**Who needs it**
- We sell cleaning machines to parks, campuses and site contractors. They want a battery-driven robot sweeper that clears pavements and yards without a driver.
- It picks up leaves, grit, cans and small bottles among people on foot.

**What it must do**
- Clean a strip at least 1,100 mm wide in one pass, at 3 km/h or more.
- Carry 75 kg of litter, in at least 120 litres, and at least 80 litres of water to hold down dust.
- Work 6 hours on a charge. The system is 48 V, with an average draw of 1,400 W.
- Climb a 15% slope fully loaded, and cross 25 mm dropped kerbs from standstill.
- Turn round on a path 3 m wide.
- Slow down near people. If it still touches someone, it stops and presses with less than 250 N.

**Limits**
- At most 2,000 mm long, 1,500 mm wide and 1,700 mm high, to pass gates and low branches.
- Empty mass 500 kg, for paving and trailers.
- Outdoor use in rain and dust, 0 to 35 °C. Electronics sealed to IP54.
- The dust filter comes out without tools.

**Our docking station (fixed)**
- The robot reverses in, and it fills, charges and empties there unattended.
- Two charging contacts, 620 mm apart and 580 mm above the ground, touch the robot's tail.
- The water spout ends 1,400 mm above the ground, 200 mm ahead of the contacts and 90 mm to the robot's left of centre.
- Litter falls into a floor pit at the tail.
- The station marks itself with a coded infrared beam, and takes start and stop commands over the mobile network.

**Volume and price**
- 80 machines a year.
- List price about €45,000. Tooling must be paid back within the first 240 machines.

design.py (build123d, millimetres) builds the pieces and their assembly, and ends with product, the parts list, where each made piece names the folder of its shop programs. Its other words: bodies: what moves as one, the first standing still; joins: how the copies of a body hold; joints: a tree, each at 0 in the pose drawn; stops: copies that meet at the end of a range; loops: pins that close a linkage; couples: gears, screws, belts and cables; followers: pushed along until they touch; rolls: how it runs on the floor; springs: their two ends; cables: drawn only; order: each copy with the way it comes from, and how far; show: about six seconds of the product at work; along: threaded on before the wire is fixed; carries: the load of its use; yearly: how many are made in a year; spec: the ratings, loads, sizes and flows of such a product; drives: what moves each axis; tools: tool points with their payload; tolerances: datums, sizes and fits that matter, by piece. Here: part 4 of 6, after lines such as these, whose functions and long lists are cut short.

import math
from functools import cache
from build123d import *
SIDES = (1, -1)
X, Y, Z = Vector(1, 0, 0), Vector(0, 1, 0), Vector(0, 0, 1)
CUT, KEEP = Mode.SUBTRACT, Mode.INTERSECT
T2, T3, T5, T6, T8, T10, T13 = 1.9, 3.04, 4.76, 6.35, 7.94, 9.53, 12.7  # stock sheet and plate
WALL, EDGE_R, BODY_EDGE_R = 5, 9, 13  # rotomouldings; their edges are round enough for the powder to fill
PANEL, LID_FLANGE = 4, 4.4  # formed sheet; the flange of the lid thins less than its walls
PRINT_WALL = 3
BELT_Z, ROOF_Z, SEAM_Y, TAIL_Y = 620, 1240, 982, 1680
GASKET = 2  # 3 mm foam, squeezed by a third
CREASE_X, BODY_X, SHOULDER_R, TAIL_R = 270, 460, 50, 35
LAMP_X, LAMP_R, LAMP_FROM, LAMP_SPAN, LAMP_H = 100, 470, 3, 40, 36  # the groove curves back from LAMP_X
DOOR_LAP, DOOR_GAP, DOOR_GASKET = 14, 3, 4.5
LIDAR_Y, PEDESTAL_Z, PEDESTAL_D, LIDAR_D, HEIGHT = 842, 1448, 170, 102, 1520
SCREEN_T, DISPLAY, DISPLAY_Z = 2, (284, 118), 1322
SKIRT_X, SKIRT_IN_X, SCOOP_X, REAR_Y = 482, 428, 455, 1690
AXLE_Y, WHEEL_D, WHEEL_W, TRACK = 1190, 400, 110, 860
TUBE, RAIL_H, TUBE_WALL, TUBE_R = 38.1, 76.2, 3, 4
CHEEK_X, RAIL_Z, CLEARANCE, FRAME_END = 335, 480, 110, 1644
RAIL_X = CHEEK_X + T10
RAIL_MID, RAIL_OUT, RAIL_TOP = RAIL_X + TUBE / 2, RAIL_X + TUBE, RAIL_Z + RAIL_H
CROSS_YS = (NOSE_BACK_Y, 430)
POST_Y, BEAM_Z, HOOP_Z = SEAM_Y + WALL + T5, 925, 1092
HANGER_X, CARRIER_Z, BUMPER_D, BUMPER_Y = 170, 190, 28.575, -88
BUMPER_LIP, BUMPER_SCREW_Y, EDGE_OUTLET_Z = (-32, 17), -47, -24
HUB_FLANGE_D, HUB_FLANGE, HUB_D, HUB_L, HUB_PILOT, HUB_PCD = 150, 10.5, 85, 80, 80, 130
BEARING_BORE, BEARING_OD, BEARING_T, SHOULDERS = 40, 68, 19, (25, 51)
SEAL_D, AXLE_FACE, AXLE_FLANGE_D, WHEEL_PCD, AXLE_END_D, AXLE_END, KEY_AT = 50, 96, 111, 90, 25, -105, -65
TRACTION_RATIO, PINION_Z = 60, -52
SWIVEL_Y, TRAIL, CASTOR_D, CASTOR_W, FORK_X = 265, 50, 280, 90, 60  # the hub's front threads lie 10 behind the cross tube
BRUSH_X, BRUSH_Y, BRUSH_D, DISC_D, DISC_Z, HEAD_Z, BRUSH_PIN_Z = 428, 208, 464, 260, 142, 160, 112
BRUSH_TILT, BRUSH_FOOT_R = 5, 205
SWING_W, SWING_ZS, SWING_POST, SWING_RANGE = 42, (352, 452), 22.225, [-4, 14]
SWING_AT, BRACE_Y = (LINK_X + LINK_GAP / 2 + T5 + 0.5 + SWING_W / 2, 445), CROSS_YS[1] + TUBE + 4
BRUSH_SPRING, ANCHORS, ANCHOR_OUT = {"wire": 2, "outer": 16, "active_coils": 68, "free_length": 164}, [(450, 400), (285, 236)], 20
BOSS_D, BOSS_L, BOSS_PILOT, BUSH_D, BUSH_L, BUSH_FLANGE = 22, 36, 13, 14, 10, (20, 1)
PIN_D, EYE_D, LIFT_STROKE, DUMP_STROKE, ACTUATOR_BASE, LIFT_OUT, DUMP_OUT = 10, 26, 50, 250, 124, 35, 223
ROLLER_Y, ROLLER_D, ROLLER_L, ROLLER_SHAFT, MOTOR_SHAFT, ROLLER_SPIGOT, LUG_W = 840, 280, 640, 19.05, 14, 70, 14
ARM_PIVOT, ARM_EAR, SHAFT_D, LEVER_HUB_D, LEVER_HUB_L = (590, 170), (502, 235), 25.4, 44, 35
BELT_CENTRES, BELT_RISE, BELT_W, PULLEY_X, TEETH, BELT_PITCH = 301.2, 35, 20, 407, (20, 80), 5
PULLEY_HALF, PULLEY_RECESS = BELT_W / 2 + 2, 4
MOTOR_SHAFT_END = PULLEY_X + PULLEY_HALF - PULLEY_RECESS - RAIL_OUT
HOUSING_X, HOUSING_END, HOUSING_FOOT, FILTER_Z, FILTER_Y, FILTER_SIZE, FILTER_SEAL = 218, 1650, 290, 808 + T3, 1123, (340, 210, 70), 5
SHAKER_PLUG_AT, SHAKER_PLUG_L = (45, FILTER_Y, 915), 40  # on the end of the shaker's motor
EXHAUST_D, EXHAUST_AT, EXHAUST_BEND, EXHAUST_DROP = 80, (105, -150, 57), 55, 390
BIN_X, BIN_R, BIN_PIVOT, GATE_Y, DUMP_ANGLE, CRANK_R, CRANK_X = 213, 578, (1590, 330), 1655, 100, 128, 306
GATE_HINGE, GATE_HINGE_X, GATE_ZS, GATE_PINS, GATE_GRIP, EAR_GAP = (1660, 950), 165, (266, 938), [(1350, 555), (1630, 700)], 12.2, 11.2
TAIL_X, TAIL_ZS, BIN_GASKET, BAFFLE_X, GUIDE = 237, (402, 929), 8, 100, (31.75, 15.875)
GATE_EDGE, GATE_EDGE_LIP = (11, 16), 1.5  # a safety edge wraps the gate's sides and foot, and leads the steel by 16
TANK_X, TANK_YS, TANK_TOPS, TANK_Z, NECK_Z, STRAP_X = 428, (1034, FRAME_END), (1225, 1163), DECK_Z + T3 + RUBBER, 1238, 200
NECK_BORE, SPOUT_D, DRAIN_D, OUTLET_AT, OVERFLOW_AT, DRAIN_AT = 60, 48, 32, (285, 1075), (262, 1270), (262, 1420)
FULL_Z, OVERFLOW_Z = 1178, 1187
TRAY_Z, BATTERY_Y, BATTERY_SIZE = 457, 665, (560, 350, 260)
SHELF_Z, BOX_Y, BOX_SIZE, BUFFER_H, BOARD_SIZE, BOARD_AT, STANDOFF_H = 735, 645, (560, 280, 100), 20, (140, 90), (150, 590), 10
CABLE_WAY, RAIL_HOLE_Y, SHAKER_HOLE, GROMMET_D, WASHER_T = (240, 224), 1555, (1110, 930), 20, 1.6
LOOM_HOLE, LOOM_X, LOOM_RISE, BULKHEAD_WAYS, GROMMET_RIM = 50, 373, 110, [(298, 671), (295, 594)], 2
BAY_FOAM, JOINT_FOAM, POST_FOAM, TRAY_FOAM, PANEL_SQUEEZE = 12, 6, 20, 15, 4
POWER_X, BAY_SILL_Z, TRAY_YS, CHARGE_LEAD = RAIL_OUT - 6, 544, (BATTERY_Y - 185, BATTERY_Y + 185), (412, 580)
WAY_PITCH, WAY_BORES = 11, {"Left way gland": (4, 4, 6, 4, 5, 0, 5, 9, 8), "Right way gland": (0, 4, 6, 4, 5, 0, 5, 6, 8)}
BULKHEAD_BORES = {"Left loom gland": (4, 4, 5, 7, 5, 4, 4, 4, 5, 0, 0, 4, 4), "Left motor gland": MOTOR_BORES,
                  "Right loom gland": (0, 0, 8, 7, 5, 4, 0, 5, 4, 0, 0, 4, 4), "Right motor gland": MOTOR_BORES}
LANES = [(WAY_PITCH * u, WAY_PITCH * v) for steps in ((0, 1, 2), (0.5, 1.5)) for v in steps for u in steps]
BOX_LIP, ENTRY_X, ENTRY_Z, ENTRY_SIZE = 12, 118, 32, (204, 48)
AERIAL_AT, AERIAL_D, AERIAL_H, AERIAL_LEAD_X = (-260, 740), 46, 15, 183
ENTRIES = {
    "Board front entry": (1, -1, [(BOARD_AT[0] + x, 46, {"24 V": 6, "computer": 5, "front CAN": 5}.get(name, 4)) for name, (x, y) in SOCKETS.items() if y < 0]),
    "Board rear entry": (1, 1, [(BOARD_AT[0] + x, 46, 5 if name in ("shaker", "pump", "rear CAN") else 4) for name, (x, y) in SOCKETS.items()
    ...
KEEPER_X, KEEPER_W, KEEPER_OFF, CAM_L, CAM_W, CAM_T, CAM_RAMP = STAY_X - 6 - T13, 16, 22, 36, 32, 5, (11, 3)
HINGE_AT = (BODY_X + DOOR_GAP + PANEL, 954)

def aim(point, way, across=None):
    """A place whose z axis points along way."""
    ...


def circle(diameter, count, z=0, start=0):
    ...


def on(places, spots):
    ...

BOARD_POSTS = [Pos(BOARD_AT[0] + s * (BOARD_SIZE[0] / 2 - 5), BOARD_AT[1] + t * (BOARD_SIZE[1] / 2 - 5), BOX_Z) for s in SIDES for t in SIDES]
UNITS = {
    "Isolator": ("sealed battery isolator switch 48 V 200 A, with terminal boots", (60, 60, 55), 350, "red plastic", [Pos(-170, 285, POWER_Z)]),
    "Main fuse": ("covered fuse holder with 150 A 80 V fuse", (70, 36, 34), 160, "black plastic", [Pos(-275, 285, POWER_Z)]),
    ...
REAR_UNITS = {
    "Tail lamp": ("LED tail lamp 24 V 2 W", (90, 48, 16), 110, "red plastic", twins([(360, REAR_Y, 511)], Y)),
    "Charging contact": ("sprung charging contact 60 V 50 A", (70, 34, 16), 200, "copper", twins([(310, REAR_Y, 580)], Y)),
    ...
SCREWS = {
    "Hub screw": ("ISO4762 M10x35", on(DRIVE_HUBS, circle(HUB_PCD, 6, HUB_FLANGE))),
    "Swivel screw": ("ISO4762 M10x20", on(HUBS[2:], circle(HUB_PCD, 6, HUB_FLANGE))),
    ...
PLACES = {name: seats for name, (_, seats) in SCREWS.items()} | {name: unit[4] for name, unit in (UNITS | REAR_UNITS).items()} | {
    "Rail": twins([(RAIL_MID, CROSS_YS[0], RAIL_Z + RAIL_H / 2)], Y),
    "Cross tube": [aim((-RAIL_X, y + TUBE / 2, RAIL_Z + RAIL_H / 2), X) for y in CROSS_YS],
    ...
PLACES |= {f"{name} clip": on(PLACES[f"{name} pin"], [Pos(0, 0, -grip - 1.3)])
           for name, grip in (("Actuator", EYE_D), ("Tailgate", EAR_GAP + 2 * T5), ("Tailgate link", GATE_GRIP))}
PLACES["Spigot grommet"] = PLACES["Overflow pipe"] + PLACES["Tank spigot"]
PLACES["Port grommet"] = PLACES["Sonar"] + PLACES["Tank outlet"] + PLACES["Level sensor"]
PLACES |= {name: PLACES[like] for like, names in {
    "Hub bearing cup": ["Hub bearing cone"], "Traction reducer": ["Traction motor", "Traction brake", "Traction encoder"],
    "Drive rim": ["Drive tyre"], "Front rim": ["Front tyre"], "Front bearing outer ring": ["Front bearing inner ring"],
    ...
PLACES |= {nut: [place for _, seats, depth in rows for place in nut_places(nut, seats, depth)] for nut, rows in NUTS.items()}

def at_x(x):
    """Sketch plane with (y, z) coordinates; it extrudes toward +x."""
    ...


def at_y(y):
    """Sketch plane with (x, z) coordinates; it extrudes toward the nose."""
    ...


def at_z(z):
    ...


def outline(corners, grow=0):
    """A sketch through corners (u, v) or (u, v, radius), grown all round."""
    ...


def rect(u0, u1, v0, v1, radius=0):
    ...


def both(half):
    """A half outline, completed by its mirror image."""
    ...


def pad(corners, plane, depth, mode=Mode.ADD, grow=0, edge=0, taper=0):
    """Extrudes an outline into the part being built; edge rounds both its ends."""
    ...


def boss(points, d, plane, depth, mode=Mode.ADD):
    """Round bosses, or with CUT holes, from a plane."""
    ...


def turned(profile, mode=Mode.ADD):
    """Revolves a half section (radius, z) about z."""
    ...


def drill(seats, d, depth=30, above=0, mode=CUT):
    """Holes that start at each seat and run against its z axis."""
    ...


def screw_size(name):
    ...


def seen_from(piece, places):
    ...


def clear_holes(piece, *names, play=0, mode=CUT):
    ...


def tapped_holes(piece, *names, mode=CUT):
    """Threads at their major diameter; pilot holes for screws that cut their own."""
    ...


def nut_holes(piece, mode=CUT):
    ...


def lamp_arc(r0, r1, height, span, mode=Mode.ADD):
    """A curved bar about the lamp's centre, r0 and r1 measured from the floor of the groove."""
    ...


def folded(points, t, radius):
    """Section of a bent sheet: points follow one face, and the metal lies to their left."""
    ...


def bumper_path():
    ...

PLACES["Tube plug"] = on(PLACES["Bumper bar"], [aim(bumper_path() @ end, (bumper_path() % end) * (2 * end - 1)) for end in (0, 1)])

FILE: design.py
def make_joint_seal():
    """Lies deep in the seam between band and side panel."""
    with BuildPart() as seal:
        pad(rect(400, 452, BAY_SILL_Z + BAY_FOAM, BELT_Z), at_y(JOINT_FOAM / 2), JOINT_FOAM)
    return seal.part


def make_post_seal():
    """Shuts the bay off from the wheel, between post, side panel and body rail."""
    (x, z), foot = CHARGE_LEAD, BAY_SILL_Z + BAY_FOAM
    with BuildPart() as seal:
        pad(rect(RAIL_OUT, SKIRT_IN_X + PANEL_SQUEEZE, foot, 670), at_y(POST_FOAM / 2), POST_FOAM)
        boss([CHARGE_LEAD], 9, at_y(POST_FOAM / 2), POST_FOAM, CUT)
        pad(rect(x, SKIRT_X, z - 0.5, z + 0.5), at_y(POST_FOAM / 2), POST_FOAM, CUT)  # the charging lead is pushed in by this slit
    return seal.part


def make_front_tray_seal():
    with BuildPart() as seal:
        pad(both([(RAIL_X, TRAY_Z), (RAIL_X, RAIL_TOP + T5), (CHEEK_X - 18, RAIL_TOP + T5), (CHEEK_X - 18, RAIL_Z + 30, 10)]), at_y(CROSS_YS[1] + TUBE), -TRAY_FOAM)
    return seal.part


def make_rear_tray_seal():
    """Wraps the tray's rear end, and presses on cheeks and roller hood."""
    wall, top = CHEEK_X - 5, RAIL_TOP - 9
    with BuildPart() as seal:
        pad(both([(CHEEK_X + 1, TRAY_Z - 16.5), (CHEEK_X + 1, top), (RAIL_X, top), (RAIL_X, RAIL_TOP), (wall, RAIL_TOP, 6), (wall, TRAY_Z, 6 + T5)]),
            at_y(TRAY_YS[1]), BAY_FOAM)
    return seal.part


def make_electronics_tray():
    width, depth, height = BOX_SIZE
    with BuildPart() as tray:
        half = [(width / 2, -T3), (width / 2, height - T3), (width / 2 + 34, height - T3)]
        pad(folded([(-x, z) for x, z in half[::-1]] + half, T3, 4), at_y(depth / 2 + BOX_LIP), depth + 2 * BOX_LIP)
        clear_holes("Electronics tray", "Buffer screw")
        nut_holes("Electronics tray")
        drill(seen_from("Electronics tray", BOARD_POSTS), 3, 5)
    return tray.part


ENTRY_WINDOW = rect(-ENTRY_SIZE[0] / 2, ENTRY_SIZE[0] / 2, -ENTRY_SIZE[1] / 2, ENTRY_SIZE[1] / 2, 6)


def make_box_end():
    """Welded tight into the tray; the welds also fill the rim's corners."""
    width, depth, height = BOX_SIZE
    with BuildPart() as end:
        pad(folded([(depth / 2, 0), (depth / 2, height - T2), (depth / 2 + BOX_LIP, height - T2)], T2, 2.5), at_x(T3 - width / 2), width - 2 * T3)
        fillet(end.edges().filter_by(Axis.Y).group_by(Axis.Z)[0], 4)
        for s in SIDES:
            pad(ENTRY_WINDOW, Plane(aim((s * ENTRY_X, depth / 2, ENTRY_Z), Y)), -T2, CUT)
    return end.part


def make_box_gasket():
    (width, depth, height), seat = BOX_SIZE, 10
    rim = rect(-width / 2 - 16, width / 2 + 16, -depth / 2 - BOX_LIP, depth / 2 + BOX_LIP)
    with BuildPart() as gasket:
        pad(rim, at_z(height - 1), GASKET + 1)
        pad(rim, at_z(height - 1), GASKET + 1, CUT, grow=-seat)
    return gasket.part


def make_electronics_cover():
    width, depth, height = BOX_SIZE
    side, top = depth / 2 + BOX_LIP + 3, height + GASKET
    with BuildPart() as cover:
        pad(folded([(-side, top - 18), (-side, top), (side, top), (side, top - 18)], T2, 2.5), at_x(-width / 2 - 34), width + 68)
        clear_holes("Electronics cover", "Cover screw", play=0.9)
    return cover.part


def make_controller_board():
    with BuildPart() as board:
        pad(rect(-BOARD_SIZE[0] / 2, BOARD_SIZE[0] / 2, -BOARD_SIZE[1] / 2, BOARD_SIZE[1] / 2), at_z(0), 1.6)
        drill(seen_from("Controller board", PLACES["Board screw"]), 3.2, 3)
    return board.part


# ---------------------------------------------------------------- Bought parts

def hexagon(across, z, depth, mode=Mode.ADD):
    with BuildSketch(at_z(z)) as sketch:
        RegularPolygon(across / 2, 6, major_radius=False)
    extrude(sketch.sketch, amount=depth, mode=mode)


# Head diameter or width across flats, head height, key
HEADS = {"ISO7380": {3: (5.7, 1.65, 2), 4: (7.6, 2.2, 2.5), 5: (9.5, 2.75, 3), 6: (10.5, 3.3, 4), 8: (14, 4.4, 5)},
         "ISO4762": {8: (13, 8, 6), 10: (16, 10, 8), 20: (30, 20, 17)},
         "ISO4017": {12: (18, 7.5, 0)}, "TAPPING": {2.9: (5.5, 2.4, 0), 4.2: (8, 3.4, 0)}}


@cache
def make_screw(standard, d, length):
    head, height, key = HEADS[standard][d]
    with BuildPart() as screw:
        boss([(0, 0)], d, at_z(0), -length)
        if standard == "ISO4017":
            hexagon(head, 0, height)
        elif standard == "ISO4762":
            boss([(0, 0)], head, at_z(0), height)
        else:
            turned([(0, 0), (head / 2, 0), (head / 2, 0.25 * height), (0.29 * head, height), (0, height)])
        if key:
            hexagon(key, height, -0.6 * height, CUT)
        if standard == "TAPPING":
            with Locations(*circle(0, 4, height)[:2]):
                Box(0.5 * head, 0.12 * head, height, mode=CUT)
    return screw.part


def make_set_screw():
    with BuildPart() as screw:
        turned([(0, 0), (3, 0), (3, -5.4), (2.4, -6), (0, -6)])
        hexagon(3, 0, -2.3, CUT)
    return screw.part


def make_rivet_nut(d, length):
    """Without its sunk head and the collar that folds out behind the wall"""
    return ring([(0.6 * d, 0), (0.75 * d, 0), (0.75 * d, -length), (d / 2, -length), (d / 2, -6), (0.6 * d, -6)])


def make_clinch_nut(d, shank, body, height):
    return ring([(d / 2, -0.9), (shank / 2, -0.9), (shank / 2, 0), (body / 2, 0), (body / 2, height), (d / 2, height)])


def make_weld_nut():
    with BuildPart() as nut:
        hexagon(14, 0, 6.5)
        boss([(0, 0)], 8, at_z(0), 6.5, CUT)
    return nut.part


def make_front_axle_nut():
    with BuildPart() as nut:
        hexagon(30, 0, 18)
        boss([(0, 0)], 28, at_z(18), 6)
        boss([(0, 0)], 20, at_z(0), 24, CUT)
    return nut.part


def ring(profile):
    with BuildPart() as part:
        turned(profile)
    return part.part


def make_hub_bearing_cup():
    return ring([(28.2, 0), (BEARING_OD / 2, 0, 1), (BEARING_OD / 2, 14.5), (31.8, 14.5)])


def make_hub_bearing_cone():
    return ring([(BEARING_BORE / 2, 0.5), (28.28, 0.5), (31.76, 14.5), (26, 16), (26, BEARING_T), (BEARING_BORE / 2, BEARING_T, 1)])


def make_hub_seal():
    return ring([(SEAL_D / 2, 1), (28, 1), (28, 6), (32, 6), (32, 0), (BEARING_OD / 2, 0), (BEARING_OD / 2, 8), (SEAL_D / 2, 8)])


def make_hub_nut():
    with BuildPart() as nut:
        turned([(BEARING_BORE / 2, 0), (25, 0), (29, 2), (29, 9), (BEARING_BORE / 2, 9)])
        with Locations(*circle(58, 4, 5)):
            Box(5, 6, 12, mode=CUT)
    return nut.part


def make_key(width, height, length):
    with BuildPart() as key:
        with BuildSketch():
            SlotOverall(length - 0.2, width - 0.02)
        extrude(amount=height)
    return key.part


def make_traction_reducer():
    """Its output axis is z, its motor stands along x."""
    with BuildPart() as case:
        pad([(-78, -78, 50), (88, -78, 10), (88, 78, 10), (-78, 78, 50)], at_z(0), -104, edge=3)
        boss([(0, 0)], 45.1, at_z(0), -104, CUT)
        boss([(0, 0)], 112, at_z(-21.95), -18.1, CUT)
        boss([(0, PINION_Z)], 23.6, at_x(30), 58, CUT)
        tapped_holes("Traction reducer", "Hub screw")
    return case.part


def make_traction_output():
    with BuildPart() as shaft:
        turned(rect(AXLE_END_D / 2 + 0.02, 22.5, -T10 - 103, -T10 - 1))
        turned(rect(20, 55, -T10 - 40, -T10 - 22))  # crown wheel
        pad(rect(0, AXLE_END_D / 2 + 3.3, -4.02, 4.02), at_z(0), -120, CUT)
    return shaft.part


def make_traction_motor():
    with BuildPart() as motor:
        pad(rect(-40, 40, PINION_Z - 40, PINION_Z + 40, 10), at_x(88), 150)
        pad(rect(-54, -38, -68, -36, 3), at_x(195), 34)  # power and signal plugs
        boss([(0, PINION_Z)], 14.1, at_x(88), 150, CUT)
        boss([(0, PINION_Z)], 46, at_x(107.9), 110.2, CUT)
    return motor.part


def make_traction_rotor():
    """Pinion, shaft and magnets."""
    return ring([(0, 32), (9, 32), (11.5, 56), (7, 56), (7, 108), (22.5, 108), (22.5, 218), (7, 218), (7, 237), (0, 237)])


def make_traction_brake():
    with BuildPart() as brake:
        boss([(0, PINION_Z)], 86, at_x(238), 42)
        pad(rect(40, 75, -56, -48), at_x(255), 6)  # hand release
    return brake.part


def make_traction_encoder():
    with BuildPart() as encoder:
        boss([(0, PINION_Z)], 58, at_x(280), 26)
    return encoder.part


def make_drive_rim():
    r, half, face = 110, 46, AXLE_FACE + RAIL_X - TRACK / 2
    with BuildPart() as rim:
        turned([(SEAL_D / 2 + 0.2, face), (r - 16, face), (r - 14, -half), (r, -half), (r, 4 - half), (r - 10, 4 - half), (r - 10, half - 4), (r, half - 4),
                (r, half), (r - 14, half, 4), (r - 18, face + 7, 8), (SEAL_D / 2 + 0.2, face + 7)])
        clear_holes("Drive rim", "Wheel bolt")
        for place in circle(150, 6, face + 7):  # bolts of the split rim
            boss([(0, 0)], 13, Plane(place), 6)
    return rim.part


def make_drive_tyre():
    r, half = WHEEL_D / 2, WHEEL_W / 2
    flank = [(100, 42), (110, 42), (112, 48), (150, half + 2, 60), (r, half - 4, 18)]
    with BuildPart() as tyre:
        turned(flank + [(c[0], -c[1], *c[2:]) for c in flank[::-1]])
        for z in (-22, 0, 22):
            turned(rect(r - 7, r + 1, z - 3, z + 3), CUT)
    return tyre.part


def make_front_rim():
    half = [(20, 26), (23.49, 26), (23.49, 40), (32, 40), (34, 4, 5), (74, 4, 5), (76, 38), (82, 38)]  # M7 seats for 6204
    return ring(half + [(c[0], -c[1], *c[2:]) for c in half[::-1]])


def make_front_tyre():
    r, half = CASTOR_D / 2, CASTOR_W / 2
    with BuildPart() as tyre:
        turned([(82, 38), (105, half + 1, 40), (r, half - 3, 14), (r, 3 - half, 14), (105, -half - 1, 40), (82, -38)])
        with Locations(*circle(2 * r, 20, 30), *circle(2 * r, 20, -30, 9)):
            Box(14, 9, 40, mode=CUT)
    return tyre.part


def make_front_bearing_outer_ring():
    return ring([(14.35, 0), (23.5, 0, 1), (23.5, 14, 1), (14.35, 14), (14.35, 11.03), (20.75, 11.03), (20.75, 2.97), (14.35, 2.97)])


def make_front_bearing_inner_ring():
    """With its row of balls."""
    return ring([(10, 0, 1), (14.3, 0), (14.3, 3), (20.7, 3, 3), (20.7, 11, 3), (14.3, 11), (14.3, 14), (10, 14, 1)])


def make_link_bush():
    (flange, height), bore, r = BUSH_FLANGE, PIN_D / 2 + 0.02, BUSH_D / 2 + 0.02
    return ring([(bore, -BUSH_L), (r - 0.4, -BUSH_L), (r, 0.8 - BUSH_L), (r, 0), (flange / 2, 0), (flange / 2, height), (bore + 0.4, height), (bore, height - 0.4)])


def make_swing_housing():
    back = BRACE_Y - SWING_AT[1]
    with BuildPart() as housing:
        pad(rect(-SWING_W / 2, SWING_W / 2, -SWING_W / 2, back, 2), at_z(3), SWING_ZS[1] - SWING_ZS[0] - 3)
        boss([(0, 0)], 34.1, at_z(0), 200, CUT)
        tapped_holes("Swing housing", "Brace screw")
    return housing.part


def make_swing_core():
    """With its rubber cords"""
    top, end, half = SWING_ZS[1] - SWING_ZS[0] + 0.05, RAIL_Z - SWING_ZS[0], SWING_POST / 2 + 0.1
    with BuildPart() as core:
        turned([(0, 0), (19, 0), (19, 2.95), (17, 2.95), (17, top), (21, top), (21, end), (19, end), (19, end - 8), (0, end - 8)])
        pad(rect(-half, half, -half, half), at_z(0), end, CUT)
    return core.part


def make_spring_anchor():
    with BuildPart() as anchor:
        turned([(0, -4.7), (3, -4.7), (3, ANCHOR_OUT + 9), (5, ANCHOR_OUT + 9), (5, ANCHOR_OUT + 11), (0, ANCHOR_OUT + 11)])
        hexagon(10, 0, ANCHOR_OUT - 9)
    return anchor.part


def make_clevis_pin(grip):
    r, groove = PIN_D / 2 - 0.03, -grip - 0.25
    return ring([(0, 3), (8, 3), (8, 0), (r, 0), (r, groove), (4, groove), (4, groove - 1.1), (r, groove - 1.1), (r, groove - 3), (r - 1, groove - 4), (0, groove - 4)])


def make_clip():
    with BuildPart() as clip:
        turned(rect(4, 8, 0, 1))
        pad([(0, -3.3), (9, -4.5), (9, 4.5), (0, 3.3)], at_z(0), 1, CUT)
    return clip.part


def make_spring_pin(d, length):
    return ring(rect(0.3 * d, d / 2, -length / 2, length / 2))


def make_actuator(stroke):
    """The rear pin lies along y at the origin; the rod runs out along z."""
    with BuildPart() as housing:
        boss([(0, 0)], EYE_D, at_z(-13), 35)
        pad(rect(-20, 20, -5.1, 5.1), at_z(-13), 33, CUT)
        boss([(0, 0)], PIN_D + 0.1, at_y(20), 40, CUT)
        pad(rect(-60, 22, -22, 22, 21), at_z(22), 32)
        boss([(-39, 0)], 38, at_z(54), 62)
        boss([(0, 0)], 34, at_z(54), ACTUATOR_BASE + stroke - 104)
        boss([(0, 0)], 20.2, at_z(26), ACTUATOR_BASE + stroke, CUT)
    return housing.part


def make_actuator_rod(stroke):
    with BuildPart() as rod:
        boss([(0, 0)], EYE_D, at_z(13), -62)
        boss([(0, 0)], 20, at_z(0), 28 - ACTUATOR_BASE - stroke)
        pad(rect(-20, 20, -5.1, 5.1), at_z(13), -59, CUT)
        boss([(0, 0)], PIN_D + 0.1, at_y(20), 40, CUT)
    return rod.part


def make_brush_gearmotor():
    with BuildPart() as case:
        pad(rect(-44, 44, -44, 44, 10), at_z(0), 62)
        boss([(-22, 0)], 36, at_z(62), 8)
        pad(rect(-36, 36, 4, 76, 8), at_x(-44), -30)
        boss([(0, 40)], 70, at_x(-74), -100)
        boss([(0, 0)], 20.1, at_z(0), 50, CUT)
        boss([(16, 0)], 16, at_z(62), -9, CUT)
        tapped_holes("Brush gearmotor", "Brush motor screw")
    return case.part


def make_brush_shaft():
    with BuildPart() as shaft:
        turned([(0, 49.9), (10, 49.9), (10, -63), (9, -64), (0, -64)])
        drill(seen_from("Brush shaft", PLACES["Brush pin"][:1]), 6, 15, 15)
    return shaft.part


def make_conduit_elbow():
    with BuildPart() as elbow:
        boss([(0, 0)], 16, at_z(0), -8)
        turned([(0, 0), (15, 0), (15, 32, 12), (0, 32)])
        boss([(0, 17)], 26, at_x(0), 30)
        boss([(0, 17)], 31, at_x(30), 16)
    return elbow.part


def make_side_brush_disc():
    with BuildPart() as disc:
        turned([(20.2, DISC_Z - 1), (21.2, DISC_Z), (DISC_D / 2, DISC_Z, 6), (DISC_D / 2, DISC_Z - 18), (20.2, DISC_Z - 18)])
        clear_holes("Side brush disc", "Brush screw")
    return disc.part


def make_side_brush_bristles():
    """The tufts are drawn as one fluted cone"""
    tufts, root, tilt = 60, DISC_Z - 18, math.radians(BRUSH_TILT)
    foot = HEAD_Z - (HEAD_Z - BRUSH_FOOT_R * math.sin(tilt)) / math.cos(tilt)

    def star(radius, z):
        corners = [Vector(radius - 0.035 * radius * (k % 2), 0).rotate(Axis.Z, 180 * k / tufts) for k in range(2 * tufts)]
        return at_z(z) * outline([(c.X, c.Y) for c in corners])

    with BuildPart() as bristles:
        loft([star(BRUSH_D / 2, 24), star(DISC_D / 2 - 3, root)], ruled=True)
        turned([(0, foot), (BRUSH_FOOT_R, foot), (BRUSH_D / 2 - 10, 24), (0, 24)])
        turned([(0, 0), (165, 0), (85, root), (0, root)], CUT)
    return bristles.part


def make_mist_nozzle():
    with BuildPart() as nozzle:
        boss([(0, 0)], 8, at_z(0), -8)
        hexagon(14, 0, 8)
        boss([(0, 0)], 12, at_z(8), 40)
        spout = Plane((0, 0, 36), Y, (1, 0, -0.6))
        boss([(0, 0)], 9, spout, 38)
        boss([(0, 0)], 14, spout.offset(18), 12)
    return nozzle.part


def make_safety_edge():
    path = bumper_path()
    with BuildPart() as edge:
        with BuildSketch(Plane(path @ 0, Z, path % 0)):
            with Locations((0, 8)):
                Circle(12)
            Circle(BUMPER_D / 2, mode=CUT)
        sweep(path=path)
        pad([(-17, -3), (-17, EDGE_OUTLET_Z, 3), (6, EDGE_OUTLET_Z, 2), (6, -15), (-7, -15), (-15, -3)], at_x(-18), 36)  # the lead's outlet
    return edge.part


def make_tailgate_safety_edge():
    (width, height), gate = GATE_EDGE, rect(-TAIL_X, TAIL_X, GATE_ZS[0], HEIGHT, 12)
    with BuildPart() as edge:
        pad(gate, at_y(GATE_Y + T2), height + T2, grow=GATE_EDGE_LIP)
        pad(gate, at_y(GATE_Y + T2), T2, CUT)
        pad(gate, at_y(GATE_Y), height, CUT, grow=GATE_EDGE_LIP - width)
        pad(rect(-BODY_X, BODY_X, 0, BEAM_Z - 5), at_y(TAIL_Y), 60, KEEP)
    return edge.part


def make_roller_core():
    half = ROLLER_L / 2
    with BuildPart() as core:
        end = [(48, half - 40), (ROLLER_SPIGOT / 2, half - 40), (ROLLER_SPIGOT / 2, half - 1), (ROLLER_SPIGOT / 2 + 1, half), (55, half)]
        turned(end + [(r, -z) for r, z in end[::-1]])
        with Locations(*[(s * 29, 0, t * (half - 27)) for s in SIDES for t in SIDES]):
            Box(16, LUG_W + 1.6, 24)
    return core.part


def make_roller_bristles():
    """Each row of tufts is drawn as one blade"""
    with BuildPart() as bristles:
        with BuildSketch(at_z(4 - ROLLER_L / 2)):
            with PolarLocations(97, 8):
                Trapezoid(30, 88, 84, rotation=90)
            Circle(58)
            Circle(ROLLER_D / 2, mode=KEEP)
            Circle(55, mode=CUT)
        extrude(amount=ROLLER_L - 8)
    return bristles.part


def make_flange_bearing(pitch, bolt, flange, boss_d, height, race):
    with BuildPart() as housing:
        tip = pitch / 2 + 13
        pad([(-tip, -9, 9), (0, -boss_d / 2 - 5, 30), (tip, -9, 9), (tip, 9, 9), (0, boss_d / 2 + 5, 30), (-tip, 9, 9)], at_z(0), flange)
        boss([(0, 0)], boss_d, at_z(0), height)
        boss([(0, 0)], race + 0.1, at_z(0), height, CUT)
        boss([(0, 0)], race + 14.1, at_z(10.95), 8.1, CUT)
        boss([(s * pitch / 2, 0) for s in SIDES], bolt, at_z(0), flange, CUT)
    return housing.part


def make_insert_ring(bore, race, length, screw):
    """Inner ring of a flanged unit, with its row of balls and the thread for its set screw."""
    with BuildPart() as insert:
        turned(rect(bore / 2, race / 2, 2, length))
        turned(rect(race / 2 - 2, race / 2 + 7, 11, 19, 1.5))
        drill([aim((race / 2, 0, screw), X)], 6, 8)
    return insert.part


def make_roller_motor():
    with BuildPart() as motor:
        turned([(7.05, 4), (25, 4), (25, 0), (55, 0), (55, -190, 8), (0, -190), (0, -170), (30.1, -170), (30.1, -30), (7.05, -30)])
        tapped_holes("Roller motor", "Roller motor screw")
    return motor.part


def make_roller_motor_rotor():
    end, hub = MOTOR_SHAFT_END, 2 * PULLEY_HALF - PULLEY_RECESS
    with BuildPart() as rotor:
        turned([(0, end - 14), (2.5, end - 14), (2.5, end), (7, end), (7, end - hub), (9, end - hub), (9, 5), (7, 5), (7, -30.1), (30, -30.1), (30, -169.9), (0, -169.9)])
        pad(rect(5, 9, -2.5, 2.5), at_z(end - hub + 1), hub - 2)  # key
    return rotor.part


def pitch_radius(teeth):
    return teeth * BELT_PITCH / (2 * math.pi)


def make_pulley(teeth, bore, key):
    """Pulleys and belt are drawn without their teeth"""
    r, half = pitch_radius(teeth) - 0.57, BELT_W / 2 + 1
    with BuildPart() as pulley:
        flank = [(bore / 2, PULLEY_HALF), (r + 4, PULLEY_HALF), (r + 4, half), (r, half)]
        turned(flank + [(u, -z) for u, z in flank[::-1]])
        pad(rect(0, bore / 2 + key / 2 - 0.2, -key / 2 - 0.02, key / 2 + 0.02), at_z(-20), 40, CUT)
        if teeth == TEETH[1]:  # its set screw lies 45 under the teeth; the small pulley is held by a screw in the shaft's end
            boss([(0, 0)], 6, at_y(0), -r - 1, CUT)
        else:
            boss([(0, 0)], 21, at_z(PULLEY_HALF), -PULLEY_RECESS, CUT)
    return pulley.part


def make_roller_belt():
    with BuildPart() as belt:
        for grow, mode in ((2, Mode.ADD), (-0.57, CUT)):
            small, large = (pitch_radius(teeth) + grow for teeth in TEETH)
            c = (large - small) / BELT_CENTRES
            s = math.sqrt(1 - c * c)
            with BuildSketch(at_z(-BELT_W / 2)):
                with BuildLine():
                    a = ThreePointArc((large * c, large * s), (-large, 0), (large * c, -large * s))
                    b = ThreePointArc((BELT_CENTRES + small * c, -small * s), (BELT_CENTRES + small, 0), (BELT_CENTRES + small * c, small * s))
                    Line(a @ 1, b @ 0)
                    Line(b @ 1, a @ 0)
                make_face()
            extrude(amount=BELT_W, mode=mode)
    return belt.part


def make_dust_filter():
    a, b, height = FILTER_SIZE[0] / 2, FILTER_SIZE[1] / 2, FILTER_SIZE[2]
    folds = [(12 - a + k * (2 * a - 24) / 40, 6 + (height - 18) * (k % 2)) for k in range(41)]  # pleats
    with BuildPart() as panel:
        pad(rect(-a, a, -b, b, 5), at_z(0), height)
        pad(rect(14 - a, a - 14, 14 - b, b - 14), at_z(0), height, CUT)
        pad(folds + [(x, z + 8) for x, z in folds[::-1]], at_y(b - 10), 2 * b - 20)
    return panel.part


def make_star_knob(length):
    with BuildPart() as knob:
        turned([(0, -length), (3, -length), (3, 0), (8, 0), (8, 6), (13, 8), (13, 18, 2), (0, 18)])
        drill(circle(30, 6, 20), 8, 14)
    return knob.part


def make_shaker_plug():
    """Its rubber bead catches behind the lip of the motor's socket; the contacts are not drawn"""
    return ring([(0, 0), (3.6, 0), (3.6, -8), (4.5, -8), (5.4, -3.1), (4.95, -3.1), (4.95, 0), (7.5, 0), (7.5, 20), (5.5, 24), (5.5, SHAKER_PLUG_L),
                 (0, SHAKER_PLUG_L)])


def make_fan():
    with BuildPart() as fan:
        for grow, z, depth, mode in ((0, 14, 86, Mode.ADD), (-3, 17, 80, CUT)):
            pad([(-125, 125, 120), (150, 125, 135), (150, -150), (60, -150), (60, -118, 8), (-125, -118, 115)], at_z(z), depth, mode, grow=grow)
        boss([(0, 0)], 164, at_z(0), 14)
        boss([(0, 0)], 100, at_z(100), 85)
        boss([(0, 0)], 110, at_z(0), 20, CUT)
        boss([(0, 0)], 14.1, at_z(90), 80, CUT)
        outlet = Plane(aim(EXHAUST_AT, -Y, X))
        boss([(0, 0)], EXHAUST_D, outlet, 24)
        boss([(0, 0)], EXHAUST_D - 4, outlet.offset(-4), 28, CUT)
        with Locations(outlet.offset(-1.5)), GridLocations(10, 0, 7, 1):  # guard in the outlet
            Box(2, 80, 3)
        tapped_holes("Fan", "Fan screw")
    return fan.part


def make_exhaust_hose():
    """Leads the fan's air down into the open wheel bay."""
    reach = 25 + EXHAUST_BEND
    with BuildPart() as hose:
        with BuildLine(Plane.XZ) as path:
            FilletPolyline((0, 0), (0, reach), (EXHAUST_DROP, reach), radius=EXHAUST_BEND)
        with BuildSketch():
            Circle(EXHAUST_D / 2 + 2)
            Circle(EXHAUST_D / 2 - 0.2, mode=CUT)
        sweep(path=path.line)
    return hose.part


def make_hose_clip():
    r = EXHAUST_D / 2 + 1.7
    with BuildPart() as clip:
        turned(rect(r, r + 0.8, 0, 12))
        pad(rect(-r - 9, -r - 0.3, -11, 11, 3), at_z(0), 12)
    return clip.part


def make_fan_impeller():
    with BuildPart() as impeller:
        turned([(0, 70), (16, 70), (20, 90), (105, 90), (105, 93), (7, 93), (7, 169.9), (0, 169.9)])
        with Locations(*on(circle(156, 9, 57), [Rot(0, 0, 40)])):
            Box(58, 2, 68)
    return impeller.part


def barbed_stem(reach, r=8):
    """Half section of a stem that squeezes its grommet by a fifth, with a barb behind it."""
    back = -WALL - GROMMET_RIM
    return [(0, -reach), (r - 1, -reach), (r + 0.6, back - 1), (r + 0.6, back), (r, back), (r, GROMMET_RIM)]


def make_tank_spigot():
    with BuildPart() as fitting:
        turned(barbed_stem(10, DRAIN_D / 2 - 2) + [(18, GROMMET_RIM), (18, 5), (10, 5), (10, 19), (0, 19)])
        boss([(0, 0)], 16, at_z(19), -30, CUT)
    return fitting.part


def make_overflow_pipe():
    """Also the tank's vent."""
    with BuildPart() as pipe:
        add(make_tank_spigot())
        turned(rect(8, 10, TANK_Z - OVERFLOW_Z, 0))
    return pipe.part


def make_tank_outlet():
    with BuildPart() as fitting:
        turned(barbed_stem(12) + [(13, GROMMET_RIM), (13, 7), (5.5, 7), (5.5, 21), (0, 21)])
        boss([(0, 0)], 7, at_z(21), -36, CUT)
    return fitting.part


def make_level_sensor():
    return ring(barbed_stem(60) + [(13, GROMMET_RIM), (13, 7), (5.5, 7), (5.5, 21), (0, 21)])


def make_battery():
    a, b, height = BATTERY_SIZE[0] / 2, BATTERY_SIZE[1] / 2, BATTERY_SIZE[2]
    with BuildPart() as battery:
        pad(rect(-a, a, -b, b, 8), at_z(0), height)
        pad(rect(-a - 30, a + 30, -b, b, 8), at_z(0), 4)
        boss([(x, height - 45) for x in (-240, -190)], 24, at_y(-b), 10)  # terminals
        for s in SIDES:  # lifting lugs
            pad(rect(*sorted((s * (a - 2), s * (a + 34))), height - 70, height - 20, 8), at_y(3), 6)
            boss([(s * (a + 16), height - 45)], 20, at_y(3), 6, CUT)
        clear_holes("Battery", "Battery screw")
    return battery.part


def make_rubber_buffer():
    return ring([(0, -8), (3, -8), (3, 0), (12.5, 0), (12.5, BUFFER_H), (3, BUFFER_H), (3, BUFFER_H - 11), (0, BUFFER_H - 11)])


def make_grommet():
    r = GROMMET_D / 2 - 0.05
    with BuildPart() as bush:
        turned([(r - 1.3, 1.5, 0.6), (r + 2.5, 1.5), (r + 2.5, 0), (r, 0), (r, -3.1), (r + 0.45, -3.1), (r - 0.4, -8), (r - 1.3, -8)])
        with Locations(*circle(GROMMET_D, 6, -4)):  # six sprung fingers
            Box(5, 2, 8, mode=CUT)
    return bush.part


def make_rubber_grommet(hole, bore, panel, lip):
    r, rim = hole / 2, hole / 2 + 2.5
    return ring([(bore / 2, GROMMET_RIM, 0.4), (rim, GROMMET_RIM, 0.8), (rim, 0, 0.8), (r, 0), (r, -panel), (r + lip, -panel, 0.3),
                 (r + lip, -panel - GROMMET_RIM, 0.8), (bore / 2, -panel - GROMMET_RIM, 0.4)])


def way_lane(s, lane):
    across, up = LANES[lane]
    return s * (across - WAY_PITCH), up - WAY_PITCH


def make_way_gland(name, s):
    """The slits by which its leads go in are not drawn"""
    bores, panel = (WAY_BORES[name], T3) if name in WAY_BORES else (BULKHEAD_BORES[name], T5)
    with BuildPart() as gland:
        add(make_rubber_grommet(LOOM_HOLE, 10, panel, 0.8))
        boss([(0, 0)], 12, at_z(GROMMET_RIM), -panel - 2 * GROMMET_RIM)
        for lane, bore in enumerate(bores):
            if bore:
                boss([way_lane(s, lane)], bore, at_z(GROMMET_RIM), -10, CUT)
    return gland.part


def make_cable_entry(name):
    """The slits by which its leads go in are not drawn"""
    with BuildPart() as entry:
        pad(ENTRY_WINDOW, at_z(0), 4, grow=3)
        pad(ENTRY_WINDOW, at_z(0), -T2)
        pad(ENTRY_WINDOW, at_z(-T2), -GROMMET_RIM, grow=0.8)
        s, t, leads = ENTRIES[name]
        for x, z, bore in leads:
            boss([(x - s * ENTRY_X, t * (ENTRY_Z - z))], bore, at_z(4), -10, CUT)
    return entry.part


def make_aerial():
    with BuildPart() as aerial:
        turned([(0, 0), (AERIAL_D / 2, 0), (AERIAL_D / 2, AERIAL_H, 6), (0, AERIAL_H)])
    return aerial.part


def make_conduit_nut():
    with BuildPart() as nut:
        hexagon(22, 0, 5)
        boss([(0, 0)], 16, at_z(0), 5, CUT)
    return nut.part


def make_tube_plug():
    """Its ribs, 0.5 proud when free, are drawn as they lie in the tube"""
    stem = BUMPER_D / 2 - 1.96
    return ring([(0, 2), (BUMPER_D / 2, 2, 1.5), (BUMPER_D / 2, 0), (stem, 0), (stem, -12), (stem - 1, -14), (stem - 2, -14), (stem - 2, 0), (0, 0)])


def make_board_standoff():
    with BuildPart() as standoff:
        hexagon(5.5, 0, STANDOFF_H)
        boss([(0, 0)], 3, at_z(0), -5)
        boss([(0, 0)], 3, at_z(STANDOFF_H), -7, CUT)
    return standoff.part


def make_unit(name):
    """A cased unit on a foot with two ears; metal cases have fins."""
    _, (length, width, height), _, finish, _ = (UNITS | REAR_UNITS)[name]
    a, b = length / 2, width / 2
    with BuildPart() as unit:
        pad(rect(-a - 15, a + 15, -min(b, 14), min(b, 14), 5), at_z(0), 3)
        if name in ("Water pump", "Shaker motor"):
            pad(rect(-b, b, 0, height, 0.45 * min(width, height)), at_x(-a), length)
        else:
            pad(rect(-a, a, -b, b, 5), at_z(0), height)
        if finish in ("aluminium", "black paint") and width > 60:
            with Locations((0, 0, height)), GridLocations(0, 12, 1, width // 12 - 1):
                Box(length, 6, 16, mode=CUT)
        if name == "Shaker motor":  # socket, wider behind its lip
            socket_at = seen_from(name, PLACES["Shaker plug"])
            drill(socket_at, 10, 9, 1)
            drill(socket_at, 11.2, 9, -3)
        if name == "Isolator":
            pad(rect(-25, 25, -6, 6, 4), at_z(height), 14)
        if name == "Start panel":
            boss([(-22, 0), (22, 0)], 29, at_z(height), 6)
            pad(rect(-23, -21, -6, 6), at_z(height), 6, CUT)
        if name in ("Brake release", "Drain cock"):
            pad(rect(-a, a / 2, -6, 6, 4), at_z(height), 12)
        if "sonar" in name or name == "Dock receiver":
            boss([(0, 0)], 22, at_z(height), -1.5, CUT)
        if name == "Rear cameras":
            boss([(x, 0) for x in (-45, 0, 45)], 18, at_z(height), -2, CUT)
        boss([(s * (a + 8), 0) for s in SIDES], 5.5 if name in UNITS else 4.5, at_z(0), 3, CUT)
    return unit.part


def make_stop_button():
    with BuildPart() as body:
        turned([(0, -42), (15, -42), (15, 0), (38, 0), (38, 3), (15, 3), (15, 11), (9.1, 11), (9.1, 0), (0, 0)])
        clear_holes("Stop button", "Stop button screw")
    return body.part


def make_stop_button_head():
    return ring([(0, 5), (9, 5), (9, 16), (20, 16), (20, 30, 8), (0, 30)])


def make_top_lidar():
    r, top = LIDAR_D / 2, HEIGHT - PEDESTAL_Z
    with BuildPart() as lidar:
        turned([(0, 0), (r, 0), (r, 14), (r - 4, 14), (r - 4, top - 7), (r, top - 7), (r, top, 3), (0, top)])
        tapped_holes("Top lidar", "Lidar screw")
    return lidar.part

def make_corner_lidar():
    with BuildPart() as lidar:
        pad(rect(-12, 12, -45, 45, 8), at_z(0), 3)
        turned([(0, 0), (31, 0), (31, 8), (27, 8), (27, 46), (30, 46), (30, 50, 2), (0, 50)])
        clear_holes("Corner lidar", "Corner lidar screw")
    return lidar.part


def make_sonar():
    return ring(barbed_stem(16) + [(11, GROMMET_RIM), (10.5, 3.5), (7, 3.5), (7, 2.5), (0, 2.5)])


def make_camera():
    return ring([(0, -20), (10, -20), (10, -1), (12.5, -1), (12.5, 1.5), (8, 1.5), (7, 0), (0, 1)])


def make_depth_camera():
    with BuildPart() as camera:
        pad(rect(-59, 59, -8.5, 8.5, 8), at_z(0), 2.5)
        pad(rect(-46.5, 46.5, -7, 7, 5), at_z(0), -18)
        boss([(x, 0) for x in (-52, -30, 0, 30, 52)], 7, at_z(2.5), -1, CUT)
    return camera.part


def make_display():
    with BuildPart() as display:
        pad(rect(-DISPLAY[0] / 2, DISPLAY[0] / 2, -DISPLAY[1] / 2, DISPLAY[1] / 2, 3), at_z(0), 12)
    return display.part


def make_led_strip():
    with BuildPart() as strip:
        lamp_arc(PRINT_WALL, PRINT_WALL + 3, 20, LAMP_SPAN - 8)
    return strip.part


DOOR_SWING = 180  # the door folds back onto its buffer, and loads no stop in its hinges


def make_hinge_leaf():
    """The pin is z, and x points out of the body."""
    with BuildPart() as leaf:
        pad([(-PANEL - DOOR_GAP, 6), (-PANEL, 6), (-PANEL, 20), (-PANEL - DOOR_GAP, 20)], at_z(-45), 90)
        for z in (-45, 25.2):
            boss([(0, 0)], 11, at_z(z), 19.8)
            pad([(-PANEL - DOOR_GAP, 0), (0, 0), (-PANEL, 8), (-PANEL - DOOR_GAP, 8)], at_z(z), 19.8)
        boss([(0, 0)], 5, at_z(-45), 90)
        clear_holes("Hinge leaf", "Hinge screw")
    return leaf.part


def make_hinge_flap():
    with BuildPart() as flap:
        pad(rect(-PANEL - 2.5, -PANEL, -37, -2), at_z(-25), 50)
        boss([(0, 0)], 11, at_z(-25), 50)
        boss([(0, 0)], 5.1, at_z(-25), 50, CUT)
    return flap.part


def make_door_lock():
    return ring([(6.05, 3), (13, 3), (15, 0.08), (9.5, 0.08), (9.5, -11.9), (6.05, -11.9)])


def make_lock_nut():
    with BuildPart() as nut:
        hexagon(24, -PANEL, -3)
        boss([(0, 0)], 19, at_z(0), -10, CUT)
    return nut.part


def make_lock_grip():
    """Drawn folded, 3 clear of the body behind the opened door. It swings up to be turned, and its tongue turns the cam's spindle."""
    with BuildPart() as grip:
        pad(rect(-40, 12, -14, 14, 11), at_z(3.1), 3.9)
        pad(rect(-35, -13, -9, 9, 6), at_z(3), 5, CUT)
        pad(rect(-4, 4, -1, 1), at_z(3.1), -6.1)
        pad(rect(-4, 4, -0.7, 0.7), at_z(7), -2, CUT)  # keyhole
    return grip.part


def make_lock_cam():
    """Two nuts on the spindle set the cam's grip; a ramp on each edge draws the door in."""
    face, half, (run, rise) = KEEPER_X - HINGE_AT[0], CAM_W / 2, CAM_RAMP
    with BuildPart() as cam:
        pad(both([(half, face - CAM_T), (half, face - rise), (half - run, face)]), at_x(-11), CAM_L + 11)
        boss([(0, 0)], 12, at_z(3), face - CAM_T - 13)
        hexagon(17, face + 5, -CAM_T - 10)
        pad(rect(-4, 4, -1, 1), at_z(3), -6, CUT)
    return cam.part


# ---------------------------------------------------------------- Parts list

GREEN, BLACK = "#62c43e", "#1b1b1d"
FRAME = ["Rail", "Cross tube", "Swivel plate", "Cheek", "Bulkhead", "Roller hood", "Housing roof", "Deflector", "Bin hanger",
         "Outrigger", "Front post", "Rear post", "Rear beam", "Bearer", "Top beam", "Mast arm", "Mast", "Mast plate", "Shoulder stay", "Body rail",
         "Dump lug", "Nose plate", "Bumper hanger", "Tow beam", "Tow lug", "Tow pin", "Rod guide", "Swing post", "Roller lift lug",
         "Panel tab", "Panel standoff", "Left housing wall", "Right housing wall", "Swivel cap", "Throat cap", "Tailgate lug",
         "Left throat guide", "Right throat guide", "Loom bracket", "Housing sill", "Filter post", "Lock keeper", "Conduit bracket", "Bay sill"]
WELDED = FRAME + ["Fork crown", "Fork leg", "Head plate", "Head upright", "Head guard", "Bumper bar", "Bumper plate", "Drive arm", "Idler arm",
                  "Lever hub", "Dump crank", "Tank deck", "Tank guide", "Battery tray", "Guard plate", "Lower guard plate", "Lift lever",
                  "Bumper carrier", "Rod lug", "Link fork", "Fork brace", "Brush lift lug", "Lower link", "Upper link", "Link boss"]
MADE = {
    ("HDPE", f"{GREEN} plastic"): ["Hood", "Rear body"],
    ("HDPE", f"{BLACK} plastic"): ["Band", "Nose", "Left side panel", "Right side panel"],
    ("HDPE", "white plastic"): ["Water tank"],
    ("ASA", f"{GREEN} plastic"): ["Left door", "Right door", "Top lid"],
    ("ASA", f"{BLACK} plastic"): ["Tail cover"],
    ("PA6", f"{GREEN} paint"): ["Turret"],
    ("PA12", f"{GREEN} paint"): ["Nose pod", "Camera visor", "Lidar pedestal"],
    ("PA12", f"{BLACK} paint"): ["Louvre", "Water inlet", "Belt guard"],
    ("PA12", "white paint"): ["Lamp housing"],
    ("acrylic", "#08080a plastic"): ["Display window"],
    ("acrylic", "#eef0ff plastic"): ["Lamp lens"],
    ("aluminium 5052-H32", "#d9c93a paint"): ["Number plate"],
    ("aluminium 5052-H32", f"{BLACK} paint"): ["Roller hatch"],
    ("aluminium 5052-H32", "aluminium"): ["Electronics tray", "Box end", "Electronics cover", "Power plate"],
    ("aluminium 6063-T6", "aluminium"): ["Door frame"],
    ("spring steel", "zinc steel"): ["Bumper spring", "Brush spring"],
    ("mild steel S235", "black paint"): WELDED + ["Chamber door", "Shelf", "Filter cover"],
    ("mild steel S235", "zinc steel"): ["Skirt strip", "Flap strip", "Shaker frame", "Wheel spacer", "Bearing spacer", "Shoulder spacer"],
    ("steel C45", "zinc steel"): ["Hub housing", "Drive axle", "Kingpin", "Roller hub"],
    ("steel C45", "black paint"): ["Brush flange"],
    ("stainless steel 304", "stainless steel"): ["Bin side", "Bin floor", "Bin boss", "Bin doubler", "Bin shaft", "Arm shaft", "Tank strap", "Tailgate",
                                                 "Tailgate rib", "Tailgate ear", "Tailgate link", "Bin tie", "Roller shaft", "Bumper rod"],
    ("rubber EPDM", "black rubber"): ["Side skirt", "Flap", "Front flap", "Tank pad", "Bin floor seal"],
    ("foam", "black rubber"): ["Bin gasket", "Cover gasket", "Filter gasket", "Seam gasket", "Turret gasket", "Guard gasket", "Box gasket",
                               "Sill seal", "Post seal", "Joint seal", "Front tray seal", "Rear tray seal"],
    ("felt", "grey felt"): ["Bin wiper"],
    ("FR4", "green plastic"): ["Controller board"],
}

TRACTION = "48 V 1000 W brushless servo motor, 3.2 N m at 3000 rpm, with 60:1 hypoid gearbox, 4 N m spring brake and encoder"
LIFTER = "electric linear actuator 24 V, 1000 N, 10 mm/s, stroke 50, IP65, with end switches and Hall encoder"
DUMPER = "electric linear actuator 24 V, 2000 N, 10 mm/s, stroke 250, IP65, with end switches and Hall encoder"
BRUSH_MOTOR = "48 V 90 W brushless worm gear motor, 27:1, 110 rpm, 6 N m, with Hall encoder"
ROLLER_DRIVE = "48 V 800 W brushless motor, 3.2 N m at 2400 rpm, with Hall encoder"
BLOWER = "48 V 400 W brushless motor, 3000 rpm, with centrifugal fan, driver and Hall encoder"
SWING_UNIT = "rubber torsion spring element 42 x 100 for a square bar, 3 N m a degree, 30 degrees each way"
LATCH = "quarter-turn cam lock 19 mm with keyed hand grip that folds flat, adjustable grip to 85, ramped cam 36"
STEEL, PLASTIC = ("steel", "zinc steel"), ("PA6", "black plastic")


def bought(what, material, finish, grams, *threads):
    return {"bought": what, "material": material, "finish": finish, "grams": grams} | ({"threads": list(threads)} if threads else {})


def thread(d, start, end, male=False, pitch=None, place=Location()):
    pitch = pitch or {3: 0.5, 4: 0.7, 5: 0.8, 6: 1, 8: 1.25, 10: 1.5}[d]
    return {"male": male, "d": d, "pitch": pitch, "from": list((place * Pos(0, 0, start)).position), "to": list((place * Pos(0, 0, end)).position)}


def threads_for(piece, screw, grip):
    _, d, length = screw_size(screw)
    seats = seen_from(piece, PLACES[screw])[:len(PLACES[screw]) // len(PLACES[piece])]
    return [thread(d, -grip, -length - 4, place=seat) for seat in seats]


def locked(screw):
    """The M4 screws pass acrylic and ASA, which liquid thread lock would crack."""
    return screw + (" with nylon patch" if "M4" in screw else " with thread lock" if screw.startswith("ISO") else "")


BOUGHT = {name: {"bought": locked(what)} for name, (what, _) in SCREWS.items()} | {
    name: bought(what, "PA6" if "plastic" in finish else finish if " " not in finish else "aluminium", finish, grams)
    for name, (what, _, grams, finish, _) in (UNITS | REAR_UNITS).items()} | {
    "Rivet nut": bought("blind rivet nut M6, countersunk head, grip 3 to 5.5", *STEEL, 4, thread(6, -6, -16)),
    "Small rivet nut": bought("blind rivet nut M4, countersunk head, grip 3 to 5.5", *STEEL, 1.5, thread(4, -6, -13)),
    "Clinch nut": {"bought": "CLINCH M6"}, "Small clinch nut": {"bought": "CLINCH M5"},
    "Weld nut": bought("hexagon weld nut DIN 929 M8", "mild steel", "black paint", 5, thread(8, 0, 6.5)),
    "Hub bearing cup": bought("taper roller bearing 32008, 40 x 68 x 19", "bearing steel 100Cr6", "bright steel", 89),
    "Hub bearing cone": bought("taper roller bearing 32008, 40 x 68 x 19", "bearing steel 100Cr6", "bright steel", 181),
    "Hub seal": bought("rotary shaft seal 50 x 68 x 8, type A", "rubber NBR", "black rubber", 22),
    "Hub nut": bought("self-locking shaft nut KM8, M40 x 1.5", *STEEL, 85, thread(40, 0, 9, pitch=1.5)),
    "Axle key": bought("parallel key DIN 6885 A 8 x 7 x 56", "steel C45", "bright steel", 24),
    "Pulley key": bought("parallel key DIN 6885 A 6 x 6 x 20", "steel C45", "bright steel", 5),
    "Traction reducer": bought(TRACTION, "cast iron", "grey paint", 9500, *threads_for("Traction reducer", "Hub screw", HUB_FLANGE + T10)),
    "Traction output": bought(TRACTION, "steel", "bright steel", 900),
    "Traction motor": bought(TRACTION, "steel", "black paint", 2500),
    "Traction rotor": bought(TRACTION, "steel", "bright steel", 1400),
    "Traction brake": bought(TRACTION, *STEEL, 1100),
    "Traction encoder": bought(TRACTION, *PLASTIC, 120),
    "Drive rim": bought("solid rubber wheel 4.00-8 on a split steel rim, 400 x 110", "steel", "black paint", 3600),
    "Drive tyre": bought("solid rubber wheel 4.00-8 on a split steel rim, 400 x 110", "rubber NR", "black rubber", 11500),
    "Front rim": bought("solid rubber wheel 280 x 90 for two 6204 bearings", "steel", "black paint", 3200),
    "Front tyre": bought("solid rubber wheel 280 x 90 for two 6204 bearings", "rubber NR", "black rubber", 4100),
    "Front bearing outer ring": bought("sealed ball bearing 6204-2RS, 20 x 47 x 14", "bearing steel 100Cr6", "bright steel", 72),
    "Front bearing inner ring": bought("sealed ball bearing 6204-2RS, 20 x 47 x 14", "bearing steel 100Cr6", "bright steel", 34),
    "Front axle": {"bought": "ISO4762 M20x160"}, "Front axle nut": {"bought": "ISO7040 M20"},
    "Filter pin": bought("spring pin ISO 8752 6 x 14", "spring steel", "zinc steel", 2),
    "Link bush": bought("flanged dry-running polymer bush 10 x 14 x 10, flange 20 x 1", "acetal (POM)", "black plastic", 1.4),
    "Swing housing": bought(SWING_UNIT, "aluminium", "black paint", 300, *threads_for("Swing housing", "Brace screw", T5)),
    "Swing core": bought(SWING_UNIT, *STEEL, 330),
    "Spring anchor": bought("spring anchor post M6", "stainless steel", "stainless steel", 14, thread(6, 0, -4.7, True)),
    "Roller pin": bought("spring pin ISO 8752 6 x 28", "spring steel", "zinc steel", 4),
    "Link pin": bought("clevis pin 10 x 53 with clip groove", "stainless steel", "stainless steel", 37),
    "Actuator pin": bought("clevis pin 10 x 30 with clip groove", "stainless steel", "stainless steel", 23),
    "Tailgate pin": bought("clevis pin 10 x 25 with clip groove", "stainless steel", "stainless steel", 19),
    "Tailgate link pin": bought("clevis pin 10 x 16 with clip groove", "stainless steel", "stainless steel", 14),
    **{f"{name} clip": {"bought": "DIN6799 8"} for name in ("Link", "Actuator", "Tailgate", "Tailgate link")},
    "Brush pin": bought("spring pin ISO 8752 6 x 40", "spring steel", "zinc steel", 6),
    "Lever pin": bought("spring pin ISO 8752 8 x 45", "spring steel", "zinc steel", 11),
    "Lift actuator": bought(LIFTER, "aluminium", "black paint", 850), "Lift rod": bought(LIFTER, "stainless steel", "chrome", 250),
    "Dump actuator": bought(DUMPER, "aluminium", "black paint", 1300), "Dump rod": bought(DUMPER, "stainless steel", "chrome", 550),
    "Brush gearmotor": bought(BRUSH_MOTOR, "aluminium", "black paint", 2900, *threads_for("Brush gearmotor", "Brush motor screw", T6),
                              thread(16, 62, 53, pitch=1.5, place=Pos(16, 0, 0))),
    "Brush shaft": bought(BRUSH_MOTOR, "steel", "bright steel", 280),
    "Conduit elbow": bought("conduit elbow fitting M16", *PLASTIC, 30, thread(16, 0, -8, True, 1.5)),
    "Side brush disc": bought("side brush 460, nylon bristles in a PP disc", "PP", "#222224 plastic", 850),
    "Side brush bristles": bought("side brush 460, nylon bristles in a PP disc", "nylon bristles", "#121212 plastic", 1300),
    "Mist nozzle": bought("angled mist nozzle 0.12 l/min at 4 bar, M8 stud, 6 mm push-in", "stainless steel", "stainless steel", 50, thread(8, 0, -8, True)),
    "Safety edge": bought("pressure-sensitive safety edge, self-adhesive, 8k2 end resistor", "rubber EPDM", "black rubber", 160),
    "Tailgate safety edge": bought("pressure-sensitive safety edge 11 x 16, self-adhesive, trips at 25 N, 10 of overtravel, 8k2 end resistor", "rubber EPDM",
                                   "black rubber", 190),
    "Roller core": bought("roller brush 280 x 640, eight rows", "PP", "black plastic", 1700),
    "Roller bristles": bought("roller brush 280 x 640, eight rows", "nylon bristles", "#c9c765 plastic", 2800),
    "Roller bearing": bought("oval flanged bearing unit UCFL204-12, shaft 3/4 inch", "cast iron", "green paint", 388),
    "Roller bearing ring": bought("oval flanged bearing unit UCFL204-12, shaft 3/4 inch", "bearing steel 100Cr6", "bright steel", 72,
                                  thread(6, 14.1, ROLLER_SHAFT / 2, place=aim((0, 0, 29), X))),
    "Bin bearing": bought("oval flanged bearing unit UCFL205-16, shaft 1 inch", "cast iron", "green paint", 500),
    "Bin bearing ring": bought("oval flanged bearing unit UCFL205-16, shaft 1 inch", "bearing steel 100Cr6", "bright steel", 100,
                               thread(6, 17, SHAFT_D / 2, place=aim((0, 0, 31), X))),
    "Set screw": {"bought": "ISO4026 M6x6"}, "Pulley screw": {"bought": "ISO4026 M6x6"}, "Washer": {"bought": "ISO7089 M6"},
    "Grommet": bought("nylon snap bush for cables, 20 mm hole, 3 mm panel", *PLASTIC, 1) | {"flexible": True},
    "Brush washer": {"bought": "ISO7089 M8"}, "Roller bearing washer": {"bought": "ISO7089 M10"}, "Bin bearing washer": {"bought": "ISO7089 M12"},
    "Arm set screw": {"bought": "ISO4026 M6x6"}, "Arm bearing washer": {"bought": "ISO7089 M12"},
    "Wide washer": bought("wide washer 6.6 x 25 x 2", *STEEL, 7), "Shaft end washer": bought("wide washer 5.3 x 20 x 1.2", *STEEL, 2.7),
    "Neck grommet": bought("rubber grommet for a 60 mm hole, 60 x 46, 5 mm panel", "rubber EPDM", "black rubber", 14) | {"flexible": True},
    "Spigot grommet": bought("rubber grommet for a 32 mm hole, 32 x 27, 5 mm panel", "rubber EPDM", "black rubber", 4) | {"flexible": True},
    "Tank spigot": bought("barbed push-in tank fitting, 28 mm stem, for hose of 19 bore", *PLASTIC, 18),
    "Overflow pipe": bought("barbed push-in tank fitting with standpipe, 28 mm stem, for hose of 19 bore", *PLASTIC, 44),
    "Exhaust hose": bought("elbow hose, 80 bore, 90 degrees, legs 80 and 390", "rubber EPDM", "black rubber", 280),
    "Hose clip": bought("worm drive hose clip 70 to 90", "stainless steel", "stainless steel", 30),
    "Cover spacer": bought("spacer washer 6.4 x 12 x 2", *STEEL, 1.3), "Box spacer": bought("spacer washer 5.3 x 10 x 2", *STEEL, 0.9),
    "Body sleeve": bought("spacer sleeve 6.4 x 10 x 12", *STEEL, 4.4), "Band sleeve": bought("spacer sleeve 6.4 x 10 x 3.5", *STEEL, 1.3),
    "Shaker grommet": bought("rubber grommet for a 12 mm hole, 12 x 5, 3 mm panel", "rubber EPDM", "black rubber", 1) | {"flexible": True},
    "Port grommet": bought("rubber grommet for a 20 mm hole, 20 x 15, 5 mm panel", "rubber EPDM", "black rubber", 2.5) | {"flexible": True},
